**Hand-over after customer visit: ball nut for retrofit feed axes**

The customer rebuilds small mills, lathes and routers and wants a preloaded double ball screw nut with a flange. Their old nuts have play, which shows as a step wherever an axis reverses. They would take 3,000 a year. It is a mid-priced product: dearer than a plain nut with play, well below a precision-ground one.

**Must fit**
- Rolled screw to ISO 3408, transport class, 32 x 5 right-hand: 32 mm outside, 29.3 mm root, gothic groove of 1.72 mm arcs for 3.175 mm balls on a 32.6 mm circle.
- Housing to DIN 69051-5, form B, pattern 1: 50 H7 through bore, flange 80 mm across, 12 mm thick, flats 62 mm apart, six M8 screws on a 65 mm circle, M6 grease port in the rim.
- Overall length 120 mm at most, or the axis loses travel.

**Must do**
- No play on reversal, and full stiffness up to 3.5 kN of thrust either way. Roughing peaks reach 4.5 kN.
- Survive a 30 kN crash, either way, at standstill.
- 500 km of travel at a mean thrust of 2 kN.
- Rapid travel of 9 m/min.
- Run among chips and dust. The machines have bellows, but some dirt gets past them. Grease twice a year.
- Ship without a screw. Their fitters mount it by hand and must not lose a ball.
- Their service people want to restore lost preload without buying a new nut.

The machine has its own brake and end buffers.

**Our shop:** sawing, CNC turning and milling, gear cutting, sheet metal, welding, round and flat grinding, wire erosion. We have no thread grinder and turn nothing hardened. Regular suppliers cover castings, forgings, mouldings, extrusions, heat treatment, coatings and standard parts.

---

## What the thrust figures ask for

The housing fixes the outside and the screw fixes the balls. What remains is how many balls carry, how hard they are preloaded, and how they get back to the start.

Two bodies pressed apart each bear on one flank of the screw. With ball contacts, the lighter-loaded body lets go at 2.83 times the preload. Full stiffness to 3.5 kN therefore needs 3,500 / 2.83 = 1,240 N. I take 1,400 N, which holds to 3.96 kN.

Four circuits of 28 loaded balls give each body a dynamic rating of about 14.2 kN, an estimate still to be tested. The preload is a tenth of that. At 2 kN of thrust the busier body carries 1,400 x (1 + 2,000/3,960)^1.5 = 2,585 N. Life is (14.2/2.585)³ = 166 million turns, or 830 km.

Three circuits would rate 14.2 x 0.75^0.86 = 11.1 kN and last about 395 km, short of the 500 asked. Each further circuit per body lengthens the nut by 12.5 mm, so five would fit in 120 mm but are not needed.

## Holding the two bodies apart

| Option | Result at the brief's limits |
|---|---|
| Spring between the bodies | Must push with 3.5 kN all the time to stay stiff. Life is then at most (14.2/3.5)³ = 67 million turns, 330 km: too short |
| Ground spacer | The contacts' own elasticity is the spring, so 1.4 kN is enough |

The spacer wins. Its nominal thickness is 6.561 mm, 0.061 more than the gap at which both grooves lie on one helix. Of this, 0.055 takes up ball play and 0.006 squeezes the contacts. Such figures can't be held by machining alone, so each spacer is ground to the gap gauged on its own pair of bodies. But that is done on a master screw, and rolled grooves vary. One that takes 0.001 mm from each body's squeeze of 0.003 leaves 1,400 x (2/3)^1.5 = 762 N, and full stiffness ends at 2.2 kN.

It is split into halves that go in from the side while both bodies stay on a screw. Service can fit a thicker one the same way. A spigot on the plain body, 38.8 mm in the spacer's 39, centres the halves and covers the split.

If the bodies turn against each other, the preload goes: one degree is 5/360 = 0.014 mm, more than twice the squeeze. Two keys bridge the spacer. One is a push fit in the flanged body and stops the turning. The other has 0.2 mm of side room there and only keeps its spacer half in. Both have 0.1 mm beneath them in the flanged body, so each body centres itself on the screw.

## Getting the balls back inside a 50 mm bore

An outside return tube goes in with two parallel legs, tangent to the ball circle, and crosses over the balls. With 3.4 mm bore and 0.5 mm wall, its centre line crosses at least 17.9 + 2.2 = 20.1 mm from the axis. With its corners bent to 10 mm, it reaches a radius of 24.1 mm. That leaves 0.9 mm under the housing for whatever holds it, and its pocket, some 37 mm wide, would cut away much of the pilot.

So each turn gets its own deflector, which lifts the balls over the screw's crest and sets them down one lead back. The lift is 1.45 mm, which leaves 16.16 mm under the ball against the crest's 16. The deflector's top is at 23.6 mm, inside the body.

The deflectors sit a quarter turn apart, 6.25 mm apart along the nut, which also balances the radial forces. In one line, their 10.6 mm pockets would force a spacing of 15 mm, and the nut would outgrow its 120 mm.

A circuit holds 32 balls, four of them in the return; the nut holds 256.

## A hard groove without a thread grinder

Through-hardened bearing steel moves in the quench, and we can't grind the groove true afterwards. Instead, the groove is finish-turned in quenched and tempered 31CrMoV9, nitrided to about 60 HRC without a quench, and polished. That suits a transport-class screw. It does not make a precision nut.

## Where a crash goes

Thrust one way presses the flange onto the housing. The other way it runs from the plain body through the spacer to the flange screws.

- **Spacer:** the faces touch over about 490 mm², after chamfers and notches. 30,000 / 490 = 61 MPa.
- **Flange:** the screws pull 7.8 mm outside the neck, along about half its circumference. 30,000 x 7.8 / (78 x 12²/6) = 125 MPa; this steel, as tempered, yields at about 800.
- **Balls:** 30,000 / (112 x sin 49°) = 355 N each. The static rating is about 40 kN, an estimate.
- **Working key:** the plain body's torque is 30,000 x 5 / 2π = 24 N m. The same thrust clamps the spacer, whose friction at 22 mm holds this from a coefficient of 24 / (30,000 x 0.022) = 0.036 upward. Greased steel has about 0.1, so the key carries little.

## Dirt, grease and the journey to the machine

A wiper at each end has a helical lip that runs in the screw's groove. It is set about 0.15 mm clear, so it adds hardly any drag, but it is no seal. Two set screws hold each wiper, 165° apart rather than opposite, so both enter only when the lip is in phase with the thread.

Grease enters by the M6 port. A slanted 2.5 mm drilling leads it past the wiper into the bore.

The nut ships on a plastic tube 29.1 mm across, 0.2 under the screw's root. From a plain tube, an untied nut could slide off and shed its balls, so a 2 mm steel pin crosses each end. Against either pin, the nut's outermost ball is still 17 mm inside the tube. The pins' holes are narrower than a ball, which dips only 0.35 mm as it passes over one.

The fitter pulls the pin at the screw's end, holds the tube against the screw, cuts the tie and winds the nut over.

## Materials and processes

| Piece | Count | Material | Process | What it asks of the shape |
|---|---|---|---|---|
| Flanged body | 1 | 31CrMoV9 | turned, milled, nitrided, ground, polished | groove right through; undercut behind the flange for the wheel |
| Plain body | 1 | 31CrMoV9 | turned, milled, nitrided, polished | rounded spigot root; keyway ends as round as the cutter |
| Spacer half | 2 | 100Cr6 | ring turned, notched, hardened, ground, split last | two plain faces, equal halves |
| Key | 2 | C45 | sawn from drawn bar, one end milled round, drilled, countersunk, tapped | one constant section |
| Deflector | 8 | PA6 | injection moulded | channel open toward the screw; draft; a roof slot over each ramp |
| Wiper | 2 | PA6 | injection moulded, drilled | lip of less than one turn |
| Transfer tube | 1 | PVC | extruded tube, sawn, chamfered, drilled | one even wall |
| Stop pin | 2 | C45 | sawn from drawn bar, chamfered | one plain diameter |

At 24,000 deflectors a year, a mould pays for a shape that would be slow to mill. Balls, two M3 x 6 countersunk screws and four M3 x 6 dog-point set screws are bought.

## Order of assembly

1. Press four deflectors into each body from the bore; lay the balls in grease.
2. Put both bodies on a tube and run them onto a master screw.
3. Gauge the gap, grind the spacer ring to suit, split it, and place its halves on the spigot.
4. Turn the plain body up until the keyways line up; check the drag.
5. Fit the keys and their screws with locking fluid.
6. Wind in the wipers and lock their set screws.
7. Run the nut onto its transfer tube, grease it, tie it there and push a pin through each end of the tube.

## Check against the brief

| Target | Verdict |
|---|---|
| Screw and housing interfaces | met: 3.175 mm balls on 32.6 mm; pilot 49.98 mm for 50 H7, flange 80 x 12 mm, flats 62 mm apart, six 9 mm holes on 65 mm, M6 port |
| Length 120 mm | met: 105.1 mm |
| No play, stiff to 3.5 kN | 3.96 kN calculated on the master screw, not shown on the customer's: their groove tolerance has to be asked for and spacers graded to suit; to be tested |
| 4.5 kN peaks | carried, but above 3.96 kN by one body alone, so less stiffly; to be tested |
| 30 kN crash | about 40 kN estimated; to be tested |
| 500 km at 2 kN | about 830 km estimated; to be tested |
| 9 m/min | 1,800 rpm x 32.6 mm = 58,700, under the usual 70,000; to be tested |
| Dirt, greasing twice a year | port and wipers provided, but dirt that passes the bellows can enter: missed; rubbing lips to be worked out and tested |
| No ball lost in fitting | the tube covers the bore with over 30 mm to spare at each end, and its pins stop an untied nut with every ball at least 17 mm inside: met by these figures; to be tested |
| Preload restored in service | a thicker spacer goes in from the side, but the nut must leave its housing; how service gauges the gap and gets the right thickness is still to be worked out |
| Mid price | not costed; pieces and assembly to be priced at 3,000 a year before release |

One weak spot has to go. The clear-running wipers rely on the bellows, which let some dirt past. Each wiper needs a soft lip that rubs on the screw all round. Its material, the way it follows crest and groove, and its seat in the 6 mm recess have to be worked out; its drag, wear and warmth at 9 m/min have to be tested.

On the tube, only one key's push fit and the tie hold the bodies together. If both let go, the bodies can part as far as the pins and drop the spacer halves, though no ball. So the tie stays on until the tube meets the screw.

The rubbing lips and the tie are not in the model below. I won't release the nut before they are in, before its spacers suit the customer's screws, and before lips, tie and pins have been tried.

design.py (build123d, millimetres) builds the pieces and their assembly, and ends with product, the parts list, where each made piece names the folder of its shop programs. Its other words: bodies: what moves as one, the first standing still; joins: how the copies of a body hold; joints: a tree, each at 0 in the pose drawn; order: each copy with the way it comes from, and how far; show: about six seconds of the product at work; stands: false if it is held, hung or bolted down; mounted: what a wall, door or bench holds; comes_out: pulls right out; tube: a soft hose that may be pinched shut; hosted: borne by the machine named in part_of; part_of: the larger machine; yearly: how many are made in a year; spec: the ratings, loads, sizes and flows of such a product.

FILE: design.py
"""Preloaded double ball screw nut, 32 x 5, on its transfer tube. Each piece's z runs along the nut, but that of the keys, screws and stop pins points outward."""
from math import atan2, cos, degrees, pi, radians, sin, sqrt

from build123d import *


# Ball track for an ISO 3408 screw, 32 x 5, right-hand
# It is finish-turned, nitrided without a quench and polished, instead of through-hardened and thread-ground
LEAD = 5
BALL_D = 3.175
TRACK_R = 16.3  # to the balls' centres
BORE = 33.2
ARCH_R = 1.72  # each flank of the gothic arch
CONTACT = 45  # degrees
BALL_PLAY = 0.01  # to each flank, in the nut and on the screw
CIRCUITS = 4  # in each body
LOADED_BALLS = 28  # in each circuit
RETURNING = (0.375, 0.625, 0.125, 0.875)  # where its other balls lie along the return
BALLS = LOADED_BALLS + len(RETURNING)
ARCH_SHIFT = ARCH_R - BALL_D / 2 - BALL_PLAY
ARCH_IN, ARCH_ACROSS = ARCH_SHIFT * cos(radians(CONTACT)), ARCH_SHIFT * sin(radians(CONTACT))
ARCH_TOP = sqrt(ARCH_R**2 - ARCH_ACROSS**2) - ARCH_IN

# Preload: 1400 N, the most that is usual (a tenth of the 14.2 kN dynamic rating); both bodies stay loaded to 4 kN of thrust
TAKE_UP = sqrt((2 * ARCH_R - BALL_D) ** 2 - (2 * ARCH_IN) ** 2) - 2 * ARCH_ACROSS  # one body's way until its balls bear
SQUEEZE = 0.003  # what its contacts then give
PRELOAD = round(2 * (TAKE_UP + SQUEEZE), 3)  # the spacer's nominal oversize; each spacer is ground to suit its pair

# Flange and pilot to DIN 69051-5, form B
FLANGE_D, FLANGE_T, FLATS, RIM_CHAMFER = 80, 12, 62, 0.7
FLAT_ANGLE = -15  # from the spacer's split
BOLT_CIRCLE, BOLT_HOLE = 65, 9
BOLT_ANGLES = [FLAT_ANGLE + side + step for side in (90, 270) for step in (-45, 0, 45)]
PILOT_D = 49.98  # 50 g6
RELIEF_D, RELIEF_W, RELIEF_R, RELIEF_RAMP = 49.4, 2.5, 0.8, 1.1  # DIN 509 E undercut for the grinding wheel
PORT_D, PORT_ANGLE, PORT_Z = 6, FLAT_ANGLE + 112.5, FLANGE_T / 2  # M6 for a grease nipple
PORT_THREAD, PORT_CORE, PORT_DEPTH = 8, 5, 11
DUCT_D, DUCT_L, DUCT_SLANT = 2.5, 15, 6  # leads the grease past the wiper

# Bodies and spacer
FLANGED_L, SPACER_L, PLAIN_L = 52, 6.5, 46.5
BODY_D, SPACER_D = 49.8, 49.6  # plain body and spacer pass freely into the housing
EDGE, END_CHAMFER = 0.3, 0.8
SPACER_BORE = 39
SPIGOT_D, SPIGOT_L, SPIGOT_R = SPACER_BORE - 0.2, 6, 0.8  # on the plain body: centres the spacer's halves and covers their split
SPLIT, NOTCH_W = 0.5, 8
CRADLE_W, CRADLE_H = 6.2, 1  # the foot of the notch keeps the half from turning
PLAIN_AT = FLANGED_L + SPACER_L + PRELOAD
NUT_L = PLAIN_AT + PLAIN_L

# Keys
KEY_ANGLES = (90, 270)
KEY_W = 6
KEY_H, KEY_FLOOR = 3, 21.7
KEY_REACH, KEY_NOSE = 15.75, KEY_W / 2  # from its screw to the square end and to the round one
KEYWAY_W, KEYWAY_L = 6.02, 10  # 6 H9 in the plain body, where the keys are screwed down
# In the flanged body the first key is a thumb-push fit (6 N9), which the preload slides; the second only keeps its spacer half in
FLANGED_KEYWAYS = (5.99, 6.2)
KEY_GAP = 0.1  # under the keys in spacer and flanged body, so that each body centres itself on the screw
ROOT_R = 0.5  # in the keyways' corners and on the keys' edges
KEY_SCREW_Z, KEY_SINK = 4.25, 6.4
JACK_D, JACK_PITCH = 4, 0.7  # the key's hole is tapped M4 to draw it out
M3, M3_PITCH = 3, 0.5
HEAD_D, HEAD_H, KEY_SCREW_L = 5.5, 1.65, 6  # ISO 7046

# Deflectors: (angle, z) of each seat, a turn and a quarter apart along the groove
SEAT_D, STAGGER = 10, 360 / CIRCUITS
SEAT_STEP = LEAD * (1 + 1 / CIRCUITS)
FLANGED_SEATS = [((90 + k * STAGGER) % 360, 20 + k * SEAT_STEP) for k in range(CIRCUITS)]
PLAIN_SEATS = [((180 + k * STAGGER) % 360, 12.75 + k * SEAT_STEP) for k in range(CIRCUITS)]
PLUG_D, PLUG_TOP = SEAT_D + 0.1, 23.6  # pressed in from the bore
PLUG_SOLE = 16.35  # just clear of the screw
POCKET_L, POCKET_W, POCKET_TOP = 14, 10.6, 20.5  # each seat widens inside, for the deflector's oblong foot
FOOT_L, FOOT_W, FOOT_TOP, WING_REACH = POCKET_L - 0.2, POCKET_W - 0.4, POCKET_TOP - 0.05, 9
RETURN_HALF, LIFT = 6, 1.45
MOUTH_R, CHANNEL_R = 1.64, 1.72  # the channel narrows toward its mouths, to lie flush with the groove
TONGUE_R, TONGUE_TIP = 1.4, -13  # a tongue runs clear in the screw's groove, from so many degrees before the middle
RAMP_AT, RAMP_RISE, RAMP_BANK = -4, 29, 35  # degrees: where its ramp cuts the balls' centre line, and the slopes along and across
RAMP_W, SLOT_TOP = 1.6, 19.4  # the ramp is moulded through a slot in the roof, half a ball wide
SLOT_END, SLOT_SKEW = 2.2, 42  # where the slot runs out into the roof

# Wipers
RECESS_D = 38
RECESS_L, RECESS_R = 6, 0.8
WIPER_D, WIPER_BORE = 37.7, 32.4
WIPER_W, WIPER_CHAMFER, LIP_R, LIP_ARC = 5.7, 0.6, 1.45, 330
# Two set screws at each end, not quite opposite: both enter the wiper only when its lip is in phase
FRONT_SCREWS, REAR_SCREWS = (FLAT_ANGLE, 180), (0, 180 - FLAT_ANGLE)
SET_SCREW_Z, ACCESS_D = 3, 3.3  # the flange is drilled clear down to its set screws
SET_SCREW_L, DOG_D, DOG_L, ACCESS_FLOOR = 6, 2, 1.5, 25
DOG_HOLE = 2.1  # closed all round, so that the wiper can't swing off its screws

TUBE_D, TUBE_WALL, TUBE_L, TUBE_AT = 29.1, 1.2, 170, -32
TUBE_CHAMFER = 0.6  # leads it in past the balls
# A pin across each end of the tube stops the nut by its steel faces; the holes are too narrow for a ball to drop in
STOP_D, STOP_L, STOP_HOLE = 2, 46, 1.98
STOP_ANGLE, STOPS = 90, (5, TUBE_L - 5)
TURNS = 5  # the nut stays on it for so many each way


def polar(r, angle, z=0):
    return Vector(r * cos(radians(angle)), r * sin(radians(angle)), z)


def bearing(point):
    return degrees(atan2(point.Y, point.X))


def radial(r, angle, z):
    """A place on the nut's side, with its z pointing outward and its x along the nut."""
    return Plane(polar(r, angle, z), x_dir=(0, 0, 1), z_dir=polar(1, angle)).location


def on_track(angle, z=0):
    """The plane through the axis at a ball's centre: x outward, y along the nut."""
    return Plane(polar(TRACK_R, angle, z), x_dir=polar(1, angle), z_dir=polar(1, angle - 90))


def track(start, arc, z=0):
    """The helix of the balls' centres that passes angle 0 at height z, from start over arc degrees."""
    rise = LEAD / 360
    return Rot(Z=start) * Edge.make_helix(LEAD, rise * arc, TRACK_R, center=(0, 0, z + rise * start))


def groove_z(seats):
    """Where the ball groove of a body with these seats first passes angle 0."""
    angle, z = seats[0]
    return (z + LEAD / 2 - LEAD * angle / 360) % LEAD


def ball_groove(seats, length):
    """The turns of the gothic arch groove, which runs right through a body; each seat opens two neighbouring ones."""
    start = STAGGER / 2
    with BuildPart(mode=Mode.PRIVATE) as turn:
        with BuildSketch(on_track(start, LEAD * start / 360)):
            with BuildLine():
                foot = ARCH_R - ARCH_ACROSS
                RadiusArc((-ARCH_IN, foot), (ARCH_TOP, 0), ARCH_R)
                RadiusArc((ARCH_TOP, 0), (-ARCH_IN, -foot), ARCH_R)
                Line((-ARCH_IN, -foot), (-ARCH_IN, foot))
            make_face()
        sweep(path=track(start, 360), is_frenet=True)
    return [Pos(Z=groove_z(seats) + k * LEAD) * turn.part for k in range(-3, int(length / LEAD) + 1)]


def deflector_seats(seats):
    """A round hole for each plug, and the oblong pocket under it."""
    with BuildPart(mode=Mode.PRIVATE) as seat:
        with BuildSketch():
            SlotOverall(POCKET_L, POCKET_W, rotation=90)
        extrude(amount=-SEAT_D)
        Cylinder(SEAT_D / 2, 2 * SEAT_D)
    return [radial(POCKET_TOP, *place) * seat.part for place in seats]


def keyway(angle, z, width, floor):
    """Runs in from the end face at z; its other half lies in the air."""
    with BuildPart(mode=Mode.PRIVATE) as slot:
        with BuildSketch():
            SlotOverall(2 * KEYWAY_L, width)
        extrude(amount=2 * KEY_H)
        fillet(slot.edges().group_by(Axis.Z)[0], ROOT_R)
    return radial(floor, angle, z) * slot.part


PORT = radial(FLANGE_D / 2, PORT_ANGLE, PORT_Z)
DUCT = PORT * Rot(Y=-DUCT_SLANT) * Pos(Z=0.5 - PORT_DEPTH)


def make_flanged_body():
    rim, pilot, recess, bore = FLANGE_D / 2, PILOT_D / 2, RECESS_D / 2, BORE / 2
    neck, run_out = RELIEF_D / 2, FLANGE_T + RELIEF_W
    with BuildPart() as body:
        with BuildSketch(Plane.XZ) as section:
            Polygon((recess, 0), (rim, 0), (rim, FLANGE_T), (neck, FLANGE_T), (neck, run_out - RELIEF_RAMP), (pilot, run_out),
                    (pilot, FLANGED_L), (bore, FLANGED_L), (bore, RECESS_L), (recess, RECESS_L), align=None)
            fillet(section.vertices().sort_by_distance((neck, FLANGE_T, 0))[0], RELIEF_R)
            fillet(section.vertices().sort_by_distance((recess, RECESS_L, 0))[0], RECESS_R)
            chamfer(section.vertices().group_by(Axis.X)[-1], RIM_CHAMFER)
            chamfer(section.vertices().group_by(Axis.Y)[-1] + section.vertices().group_by(Axis.Y)[0].sort_by(Axis.X)[:1], EDGE)
        revolve(axis=Axis.Z)
        with BuildSketch():
            Rectangle(FLATS, 2 * FLANGE_D, rotation=FLAT_ANGLE)
        extrude(amount=FLANGED_L, mode=Mode.INTERSECT)
        with Locations(*[Pos(polar(BOLT_CIRCLE / 2, a)) * Rot(X=180) for a in BOLT_ANGLES]):
            CounterSinkHole(BOLT_HOLE / 2, BOLT_HOLE / 2 + EDGE, FLANGE_T, 90)
        for turn in ball_groove(FLANGED_SEATS, FLANGED_L):
            add(turn, mode=Mode.SUBTRACT)
        add(deflector_seats(FLANGED_SEATS), mode=Mode.SUBTRACT)
        add([keyway(a, FLANGED_L, width, KEY_FLOOR - KEY_GAP) for a, width in zip(KEY_ANGLES, FLANGED_KEYWAYS)], mode=Mode.SUBTRACT)
        with Locations(PORT):
            CounterBoreHole(PORT_CORE / 2, PORT_D / 2, PORT_THREAD, PORT_DEPTH)
        with Locations(DUCT):
            Cylinder(DUCT_D / 2, DUCT_L, align=(Align.CENTER, Align.CENTER, Align.MAX), mode=Mode.SUBTRACT)
        with Locations(*[radial(rim, a, SET_SCREW_Z) for a in FRONT_SCREWS]):
            CounterBoreHole(M3 / 2, ACCESS_D / 2, rim - ACCESS_FLOOR, rim - recess + 1)
    return body.part


def make_plain_body():
    outside, spigot, recess, bore, floor = BODY_D / 2, SPIGOT_D / 2, RECESS_D / 2, BORE / 2, PLAIN_L - RECESS_L
    with BuildPart() as body:
        with BuildSketch(Plane.XZ) as section:
            Polygon((bore, -SPIGOT_L), (spigot, -SPIGOT_L), (spigot, 0), (outside, 0), (outside, PLAIN_L), (recess, PLAIN_L),
                    (recess, floor), (bore, floor), align=None)
            fillet(section.vertices().sort_by_distance((recess, floor, 0))[0], RECESS_R)
            fillet(section.vertices().sort_by_distance((spigot, 0, 0))[0], SPIGOT_R)
            chamfer(section.vertices().group_by(Axis.X)[-1], END_CHAMFER)
            chamfer(section.vertices().group_by(Axis.Y)[0] + section.vertices().group_by(Axis.Y)[-1].sort_by(Axis.X)[:1], EDGE)
        revolve(axis=Axis.Z)
        for turn in ball_groove(PLAIN_SEATS, PLAIN_L):
            add(turn, mode=Mode.SUBTRACT)
        add(deflector_seats(PLAIN_SEATS), mode=Mode.SUBTRACT)
        add([keyway(a, 0, KEYWAY_W, KEY_FLOOR) for a in KEY_ANGLES], mode=Mode.SUBTRACT)
        with Locations(*[radial(outside, a, KEY_SCREW_Z) for a in KEY_ANGLES], *[radial(outside, a, PLAIN_L - SET_SCREW_Z) for a in REAR_SCREWS]):
            Hole(M3 / 2, outside / 2)
    return body.part


def make_spacer_half():
    with BuildPart() as half:
        with BuildSketch():
            Circle(SPACER_D / 2)
            Circle(SPACER_BORE / 2, mode=Mode.SUBTRACT)
            with Locations((0, KEY_FLOOR - KEY_GAP)):
                Rectangle(CRADLE_W, 2 * KEY_H, align=(Align.CENTER, Align.MIN), mode=Mode.SUBTRACT)
            with Locations((0, KEY_FLOOR + CRADLE_H)):
                Rectangle(NOTCH_W, KEY_H, align=(Align.CENTER, Align.MIN), mode=Mode.SUBTRACT)
        extrude(amount=SPACER_L + PRELOAD)
        chamfer(half.edges().filter_by(GeomType.CIRCLE).group_by(SortBy.RADIUS)[0], SPIGOT_R)
        split(bisect_by=Plane.XZ.offset(-SPLIT / 2), keep=Keep.BOTTOM)
    return half.part


def make_key():
    """Stands on the keyway's floor, with its screw at the origin."""
    with BuildPart() as key:
        with BuildSketch(Plane.YZ.offset(-KEY_REACH)):
            RectangleRounded(KEY_W, KEY_H, ROOT_R, align=(Align.CENTER, Align.MIN))
        extrude(amount=KEY_REACH + KEY_W)
        with BuildSketch():
            Rectangle(KEY_REACH, 2 * KEY_W, align=(Align.MAX, Align.CENTER))
            Circle(KEY_NOSE)
        extrude(amount=KEY_H, mode=Mode.INTERSECT)
        with Locations((0, 0, KEY_H)):
            CounterSinkHole(JACK_D / 2, KEY_SINK / 2, KEY_H, 90)
    return key.part


def return_path():
    """A ball's way through a deflector at angle 0: it rises out of the screw's groove, crosses the crest and sinks in one lead back."""
    points = []
    for u in (k / 8 for k in range(-8, 9)):
        across = LEAD / 2 * (u + sin(pi * u) / pi)
        points.append(polar(TRACK_R + LIFT * (1 - abs(u) ** 2.5) ** 2, MOUTH * u, LEAD * MOUTH * u / 360 - across))
    return Edge.make_spline(points, [LOADED % 1, LOADED % 0], scale=False)


MOUTH = degrees(RETURN_HALF / TRACK_R)
LOADED = track(MOUTH, 360 - 2 * MOUTH, -LEAD / 2)
RETURN = return_path()


def channel():
    """The room that the balls need in a deflector, open toward the screw."""
    path = Wire([track(-1.3 * MOUTH, 0.3 * MOUTH, LEAD / 2), RETURN, track(MOUTH, 0.3 * MOUTH, -LEAD / 2)])
    with BuildPart(mode=Mode.PRIVATE) as room:
        for t in (k / 24 for k in range(25)):
            with BuildSketch(Plane(path @ t, x_dir=Vector(1, 0, 0).cross(path % t), z_dir=path % t)):
                with BuildLine():
                    roof = CenterArc((0, 0), MOUTH_R + (CHANNEL_R - MOUTH_R) * sin(pi * t) ** 2, 3, 174)
                    Polyline(roof @ 1, roof @ 1 + roof % 1 * BALL_D, roof @ 0 - roof % 0 * BALL_D, roof @ 0)
                make_face()
        loft()
    return room.part


def along_groove(radius, start, end):
    """A rod that follows the upper of a deflector's two grooves."""
    with BuildPart(mode=Mode.PRIVATE) as rod:
        with BuildSketch(on_track(start, LEAD / 2 + LEAD * start / 360)):
            Circle(radius)
        sweep(path=track(start, end - start, LEAD / 2), is_frenet=True)
    return rod.part


RAMP = Plane(on_track(RAMP_AT, LEAD / 2 + LEAD * RAMP_AT / 360).location * Rot(Z=-RAMP_BANK) * Rot(Y=90 - RAMP_RISE))


def ramp_lane():
    """The straight way from a deflector's middle out over a tongue and through the mouth."""
    with BuildPart(mode=Mode.PRIVATE) as lane:
        with BuildSketch(Plane.XZ), Locations((SLOT_TOP, LEAD / 2)):
            Rectangle(2 * BALL_D, RAMP_W, align=(Align.MAX, Align.CENTER))
        extrude(amount=POCKET_L, taper=-0.7)
    return lane.part


def make_deflector():
    """Lies on +x. Its wings sit in the idle ends of the two grooves and set it in line; its tongues lift the balls off the screw."""
    ends = (Rot(), Rot(X=180))
    wing, tongue = along_groove(BALL_D / 2, 0, 2 * MOUTH), along_groove(TONGUE_R, TONGUE_TIP, MOUTH / 2)
    ramp = split(tongue & ramp_lane(), RAMP, Keep.BOTTOM)
    slot = split(ramp_lane(), Plane(Location((0, -SLOT_END, LEAD / 2), (90 + SLOT_SKEW, 0, 0))))
    with BuildPart() as deflector:
        add([end * wing for end in ends])
        with BuildSketch(Plane.YZ.offset(TRACK_R - 2 * BALL_D)):
            Rectangle(2 * WING_REACH, 2 * SEAT_D)
        extrude(amount=SEAT_D, taper=1, mode=Mode.INTERSECT)
        with BuildSketch(Plane.YZ.offset(FOOT_TOP)):
            SlotOverall(FOOT_L, FOOT_W)
        extrude(amount=-2 * BALL_D, taper=-0.7)
        with BuildSketch(Plane.YZ.offset(PLUG_TOP)):
            Circle(PLUG_D / 2)
        extrude(amount=POCKET_TOP - PLUG_TOP - 1)
        chamfer(deflector.edges().group_by(Axis.X)[-1], EDGE)
        Cylinder(PLUG_SOLE, 2 * SEAT_D, rotation=(0, 0, 180), mode=Mode.SUBTRACT)
        add([end * tongue for end in ends])
        add(channel(), mode=Mode.SUBTRACT)
        add([end * slot for end in ends], mode=Mode.SUBTRACT)
        add([end * ramp for end in ends])
    return deflector.part


def dog_holes():
    """The mouth of each hole that takes a set screw's point, on the wiper. The same two serve at either end of the nut."""
    return [WIPERS[0].inverse() * radial(WIPER_D / 2, a, SET_SCREW_Z) for a in FRONT_SCREWS]


def moulded_wiper():
    """Its lip runs in the screw's groove."""
    with BuildPart(mode=Mode.PRIVATE) as wiper:
        with BuildSketch(on_track(-LIP_ARC / 2, -LEAD * LIP_ARC / 720)):
            Circle(LIP_R)
        sweep(path=track(-LIP_ARC / 2, LIP_ARC), is_frenet=True)
        Cylinder(WIPER_D / 2, WIPER_W, mode=Mode.INTERSECT)
        with BuildSketch():
            Circle(WIPER_D / 2)
            Circle(WIPER_BORE / 2, mode=Mode.SUBTRACT)
        extrude(amount=WIPER_W / 2, both=True)
        chamfer(wiper.faces().sort_by(Axis.Z)[-1].outer_wire().edges(), WIPER_CHAMFER)
    return wiper.part


def make_wiper():
    with BuildPart() as wiper:
        add(moulded_wiper())
        with Locations(*dog_holes()):
            Hole(DOG_HOLE / 2, DOG_L)
    return wiper.part


def make_transfer_tube():
    with BuildPart() as tube:
        with BuildSketch():
            Circle(TUBE_D / 2)
            Circle(TUBE_D / 2 - TUBE_WALL, mode=Mode.SUBTRACT)
        extrude(amount=TUBE_L)
        chamfer(tube.edges().filter_by(GeomType.CIRCLE).group_by(SortBy.RADIUS)[-1], TUBE_CHAMFER)
        with Locations(*[radial(0, STOP_ANGLE, z) for z in STOPS]):
            Cylinder(STOP_HOLE / 2, STOP_L, mode=Mode.SUBTRACT)
    return tube.part


def make_stop_pin():
    with BuildPart() as pin:
        Cylinder(STOP_D / 2, STOP_L)
        chamfer(pin.edges().filter_by(GeomType.CIRCLE), EDGE)
    return pin.part


def make_ball():
    with BuildPart() as ball:
        Sphere(BALL_D / 2)
    return ball.part


HEAD_RIM = HEAD_H - (HEAD_D - M3) / 2


def make_key_screw():
    """ISO 7046 M3 x 6, countersunk, with a cross recess."""
    with BuildPart() as screw:
        with BuildSketch(Plane.XZ):
            Polygon((0, 0), (0, -KEY_SCREW_L), (M3 / 2, -KEY_SCREW_L), (M3 / 2, -HEAD_H), (HEAD_D / 2, -HEAD_RIM), (HEAD_D / 2, 0), align=None)
        revolve(axis=Axis.Z)
        with BuildSketch(Plane.XZ, Plane.YZ):
            Polygon((-1.6, 0), (-0.5, -1.8), (0.5, -1.8), (1.6, 0), align=None)
        extrude(amount=0.35, both=True, mode=Mode.SUBTRACT)
    return screw.part


def make_set_screw():
    """ISO 4028 M3 x 6, with a dog point."""
    with BuildPart() as screw:
        Cylinder(M3 / 2, SET_SCREW_L - DOG_L, align=(Align.CENTER, Align.CENTER, Align.MAX))
        Cylinder(DOG_D / 2, SET_SCREW_L, align=(Align.CENTER, Align.CENTER, Align.MAX))
        with BuildSketch():
            RegularPolygon(0.75, 6, major_radius=False)
        extrude(amount=-2, mode=Mode.SUBTRACT)
    return screw.part


NUT = Plane((0, 0, FLATS / 2), x_dir=(0, 0, 1), z_dir=(1, 0, 0)).location * Rot(Z=-FLAT_ANGLE)
SEATS = FLANGED_SEATS + [(angle, PLAIN_AT + z) for angle, z in PLAIN_SEATS]
CIRCUIT = [RETURN @ t for t in RETURNING] + [LOADED @ ((k + 0.5) / LOADED_BALLS) for k in range(LOADED_BALLS)]
BALL_PLACES = [p.rotate(Axis.Z, angle) + (0, 0, z) for angle, z in SEATS for p in CIRCUIT]
KEY_Z = PLAIN_AT + KEY_SCREW_Z
KEY_SCREW_TOP = KEY_FLOOR + KEY_H - (KEY_SINK - HEAD_D) / 2 + HEAD_RIM
SET_SCREWS = [(a, SET_SCREW_Z) for a in FRONT_SCREWS] + [(a, NUT_L - SET_SCREW_Z) for a in REAR_SCREWS]
WIPERS = [Pos(Z=z) * Rot(Z=360 * (z - groove_z(seats)) / LEAD) * Rot(X=flip)
          for z, seats, flip in ((RECESS_L - WIPER_W / 2, SEATS, 0), (NUT_L - RECESS_L + WIPER_W / 2, SEATS[CIRCUITS:], 180))]

if __name__ == "__main__":
    spacer_half, key, deflector, wiper = make_spacer_half(), make_key(), make_deflector(), make_wiper()
    ball, key_screw, set_screw, stop_pin = make_ball(), make_key_screw(), make_set_screw(), make_stop_pin()
    assembly = Compound(children=[
        NUT * make_flanged_body(),  # Flanged body-1
        NUT * Pos(Z=PLAIN_AT) * make_plain_body(),  # Plain body-1
        *[NUT * Pos(Z=FLANGED_L) * Rot(Z=a - 90) * spacer_half for a in KEY_ANGLES],  # Spacer half
        *[NUT * radial(KEY_FLOOR, a, KEY_Z) * key for a in KEY_ANGLES],  # Key
        *[NUT * radial(KEY_SCREW_TOP, a, KEY_Z) * key_screw for a in KEY_ANGLES],  # Key screw
        *[NUT * Pos(Z=z) * Rot(Z=a) * deflector for a, z in SEATS],  # Deflector
        *[NUT * Pos(p) * ball for p in BALL_PLACES],  # Ball
        *[NUT * place * wiper for place in WIPERS],  # Wiper
        *[NUT * radial(WIPER_D / 2 + SET_SCREW_L - DOG_L, a, z) * set_screw for a, z in SET_SCREWS],  # Set screw
        NUT * Pos(Z=TUBE_AT) * make_transfer_tube(),  # Transfer tube-1
        *[NUT * Pos(Z=TUBE_AT) * radial(0, STOP_ANGLE, z) * stop_pin for z in STOPS],  # Stop pin
    ])


def in_product(move):
    """A move in the nut's frame, as the product's frame has it."""
    return list((NUT * Pos(move)).position - NUT.position)


def outward(angle, distance=1):
    return in_product(polar(distance, angle))


def ball_way(k):
    """A ball's moves from its place into the bore; from a deflector it first rolls to the nearer mouth."""
    way = [BALL_PLACES[k]]
    if k % BALLS < len(RETURNING):
        (angle, z), t = SEATS[k // BALLS], RETURNING[k % BALLS]
        way += [(RETURN @ (t + (round(t) - t) * step / 5)).rotate(Axis.Z, angle) + (0, 0, z) for step in range(1, 6)]
    return [in_product(b - a) for a, b in zip(way, way[1:])] + [outward(bearing(way[-1]), -8)]


def loading(body, first, way):
    """Deflectors and balls go into a body through its bore, from the end that faces the spacer."""
    along = [way * FLANGED_L, 0, 0]
    seats, balls = range(first, first + CIRCUITS), range(first * BALLS, (first + CIRCUITS) * BALLS)
    return [{"put": [body]},
            *[{"put": [f"Deflector-{k + 1}"], "path": [outward(SEATS[k][0], -12), along]} for k in seats],
            *[{"put": [f"Ball-{k + 1}"], "path": [*ball_way(k), along]} for k in balls]]


def copies(piece, count):
    return [f"{piece}-{k + 1}" for k in range(count)]


product = {
    "name": "Preloaded double ball screw nut 32 x 5, flanged",
    "yearly": 3000,
    "part_of": "ball screw feed axis of a CNC machine",
    "pieces": {
        "Flanged body": {"folder": "flanged_body", "material": "nitriding steel 31CrMoV9", "finish": "polished steel"},
        "Plain body": {"folder": "plain_body", "material": "nitriding steel 31CrMoV9", "finish": "polished steel"},
        "Spacer half": {"folder": "spacer_half", "material": "bearing steel 100Cr6", "finish": "ground steel"},
        "Key": {"folder": "key", "material": "steel C45", "finish": "steel"},
        "Deflector": {"folder": "deflector", "material": "PA6", "finish": "#f2571b plastic"},
        "Wiper": {"folder": "wiper", "material": "PA6", "finish": "#dcdad4 plastic"},
        "Transfer tube": {"folder": "transfer_tube", "material": "PVC", "finish": "black plastic"},
        "Stop pin": {"folder": "stop_pin", "material": "steel C45", "finish": "steel"},
        "Ball": {"bought": f"BALL {BALL_D}"},
        "Key screw": {"bought": "ISO 7046 countersunk screw M3x6, cross recess", "finish": "zinc steel", "material": "steel", "grams": 0.4,
                      "threads": [{"male": True, "d": M3, "pitch": M3_PITCH, "from": [0, 0, -HEAD_H], "to": [0, 0, -KEY_SCREW_L]}]},
        "Set screw": {"bought": "ISO 4028 set screw M3x6, dog point", "finish": "blackened steel", "material": "steel", "grams": 0.2,
                      "threads": [{"male": True, "d": M3, "pitch": M3_PITCH, "from": [0, 0, 0], "to": [0, 0, DOG_L - SET_SCREW_L]}]},
    },
    "bodies": {
        "tube": ["Transfer tube-1", *copies("Stop pin", len(STOPS))],
        # The balls are not fixed in the nut: they roll, and go round their circuits through the deflectors
        "nut": ["Flanged body-1", "Plain body-1", *copies("Deflector", len(SEATS)), *copies("Ball", len(BALL_PLACES)),
                *[copy for piece in ("Spacer half", "Key", "Key screw", "Wiper") for copy in copies(piece, 2)], *copies("Set screw", len(SET_SCREWS))],
    },
    # The spacer halves are shut in between spigot and keys until a screw is in the nut; then the preload clamps them.
    "joins": [*[[copy, "Flanged body-1" if k < CIRCUITS else "Plain body-1", "press"] for k, copy in enumerate(copies("Deflector", len(SEATS)))],
              ["Key-1", "Flanged body-1", "press"],
              *[[copy, "Transfer tube-1", "press"] for copy in copies("Stop pin", len(STOPS))],
              # The screws hold by their threads; the glue is thread-locking fluid, which a key or driver undoes
              *[[copy, "Flanged body-1" if k < 2 else "Plain body-1", "glue"] for k, copy in enumerate(copies("Set screw", len(SET_SCREWS)))],
              *[[copy, "Plain body-1", "glue"] for copy in copies("Key screw", 2)]],
    # In use the screw turns, the nut doesn't, and the stroke is the screw's length; this range is only what the tube's stop pins allow.
    # The nut comes out once the pin at the screw's end is pulled
    "joints": [{"name": "feed", "type": "screw", "on": "tube", "moves": "nut", "at": list(NUT.position), "axis": [1, 0, 0],
                "pitch": LEAD, "range": [-TURNS * 360, TURNS * 360], "hosted": True, "comes_out": True}],
    # Grease keeps the balls in place until the tube is in.
    "order": [
        *loading("Flanged body-1", 0, 1),
        {"put": ["Transfer tube-1"], "from": [-1, 0, 0], "travel": TUBE_L},
        {"group": "rear nut", "steps": loading("Plain body-1", CIRCUITS, -1)},
        {"put": ["@rear nut"], "from": [1, 0, 0], "travel": 90},
        *[{"put": [f"{piece}-{k + 1}"], "from": outward(a), "travel": 30} for piece in ("Spacer half", "Key", "Key screw") for k, a in enumerate(KEY_ANGLES)],
        *[{"put": [f"Wiper-{k + 1}"], "from": [way, 0, 0], "travel": 40} for k, way in enumerate((-1, 1))],
        *[{"put": [f"Set screw-{k + 1}"], "from": outward(a), "travel": 20} for k, (a, z) in enumerate(SET_SCREWS)],
        *[{"put": [copy], "from": outward(STOP_ANGLE), "travel": 60} for copy in copies("Stop pin", len(STOPS))],
    ],
    "show": [{"move": {"feed": 1440}, "seconds": 1.6}, {"move": {"feed": -1440}, "seconds": 3.2}, {"move": {"feed": 0}, "seconds": 1.6}],
    "stands": False,
    "mounted": ["Flanged body-1"],  # by six M8 screws of the machine
    "spec": {
        "size": [TUBE_L, FLANGE_D, FLATS],
        "grams": 1028,
        "mates": [["Flanged body-1", "ball nut 32", list((NUT * Pos(Z=FLANGE_T)).position), [1, 0, 0]], ["Flanged body-1", "M6"]],
        "loads": [{"on": body, "newtons": 40000, "way": [way, 0, 0]} for body, way in (("Flanged body-1", 1), ("Plain body-1", -1))],  # static rating
        # The machine's motor turns the screw: 4.4 N m gives 5 kN of thrust, at 5 mm a turn
        "work": [{"drive": "feed", "by": "motor", "out": "feed", "travel": 2 * TURNS * 360}],
        "flows": [{"of": "grease", "in": list((NUT * PORT * Pos(Z=-2)).position), "out": list((NUT * DUCT * Pos(Z=-DUCT_L + 1)).position), "bore": 2}],
    },
}
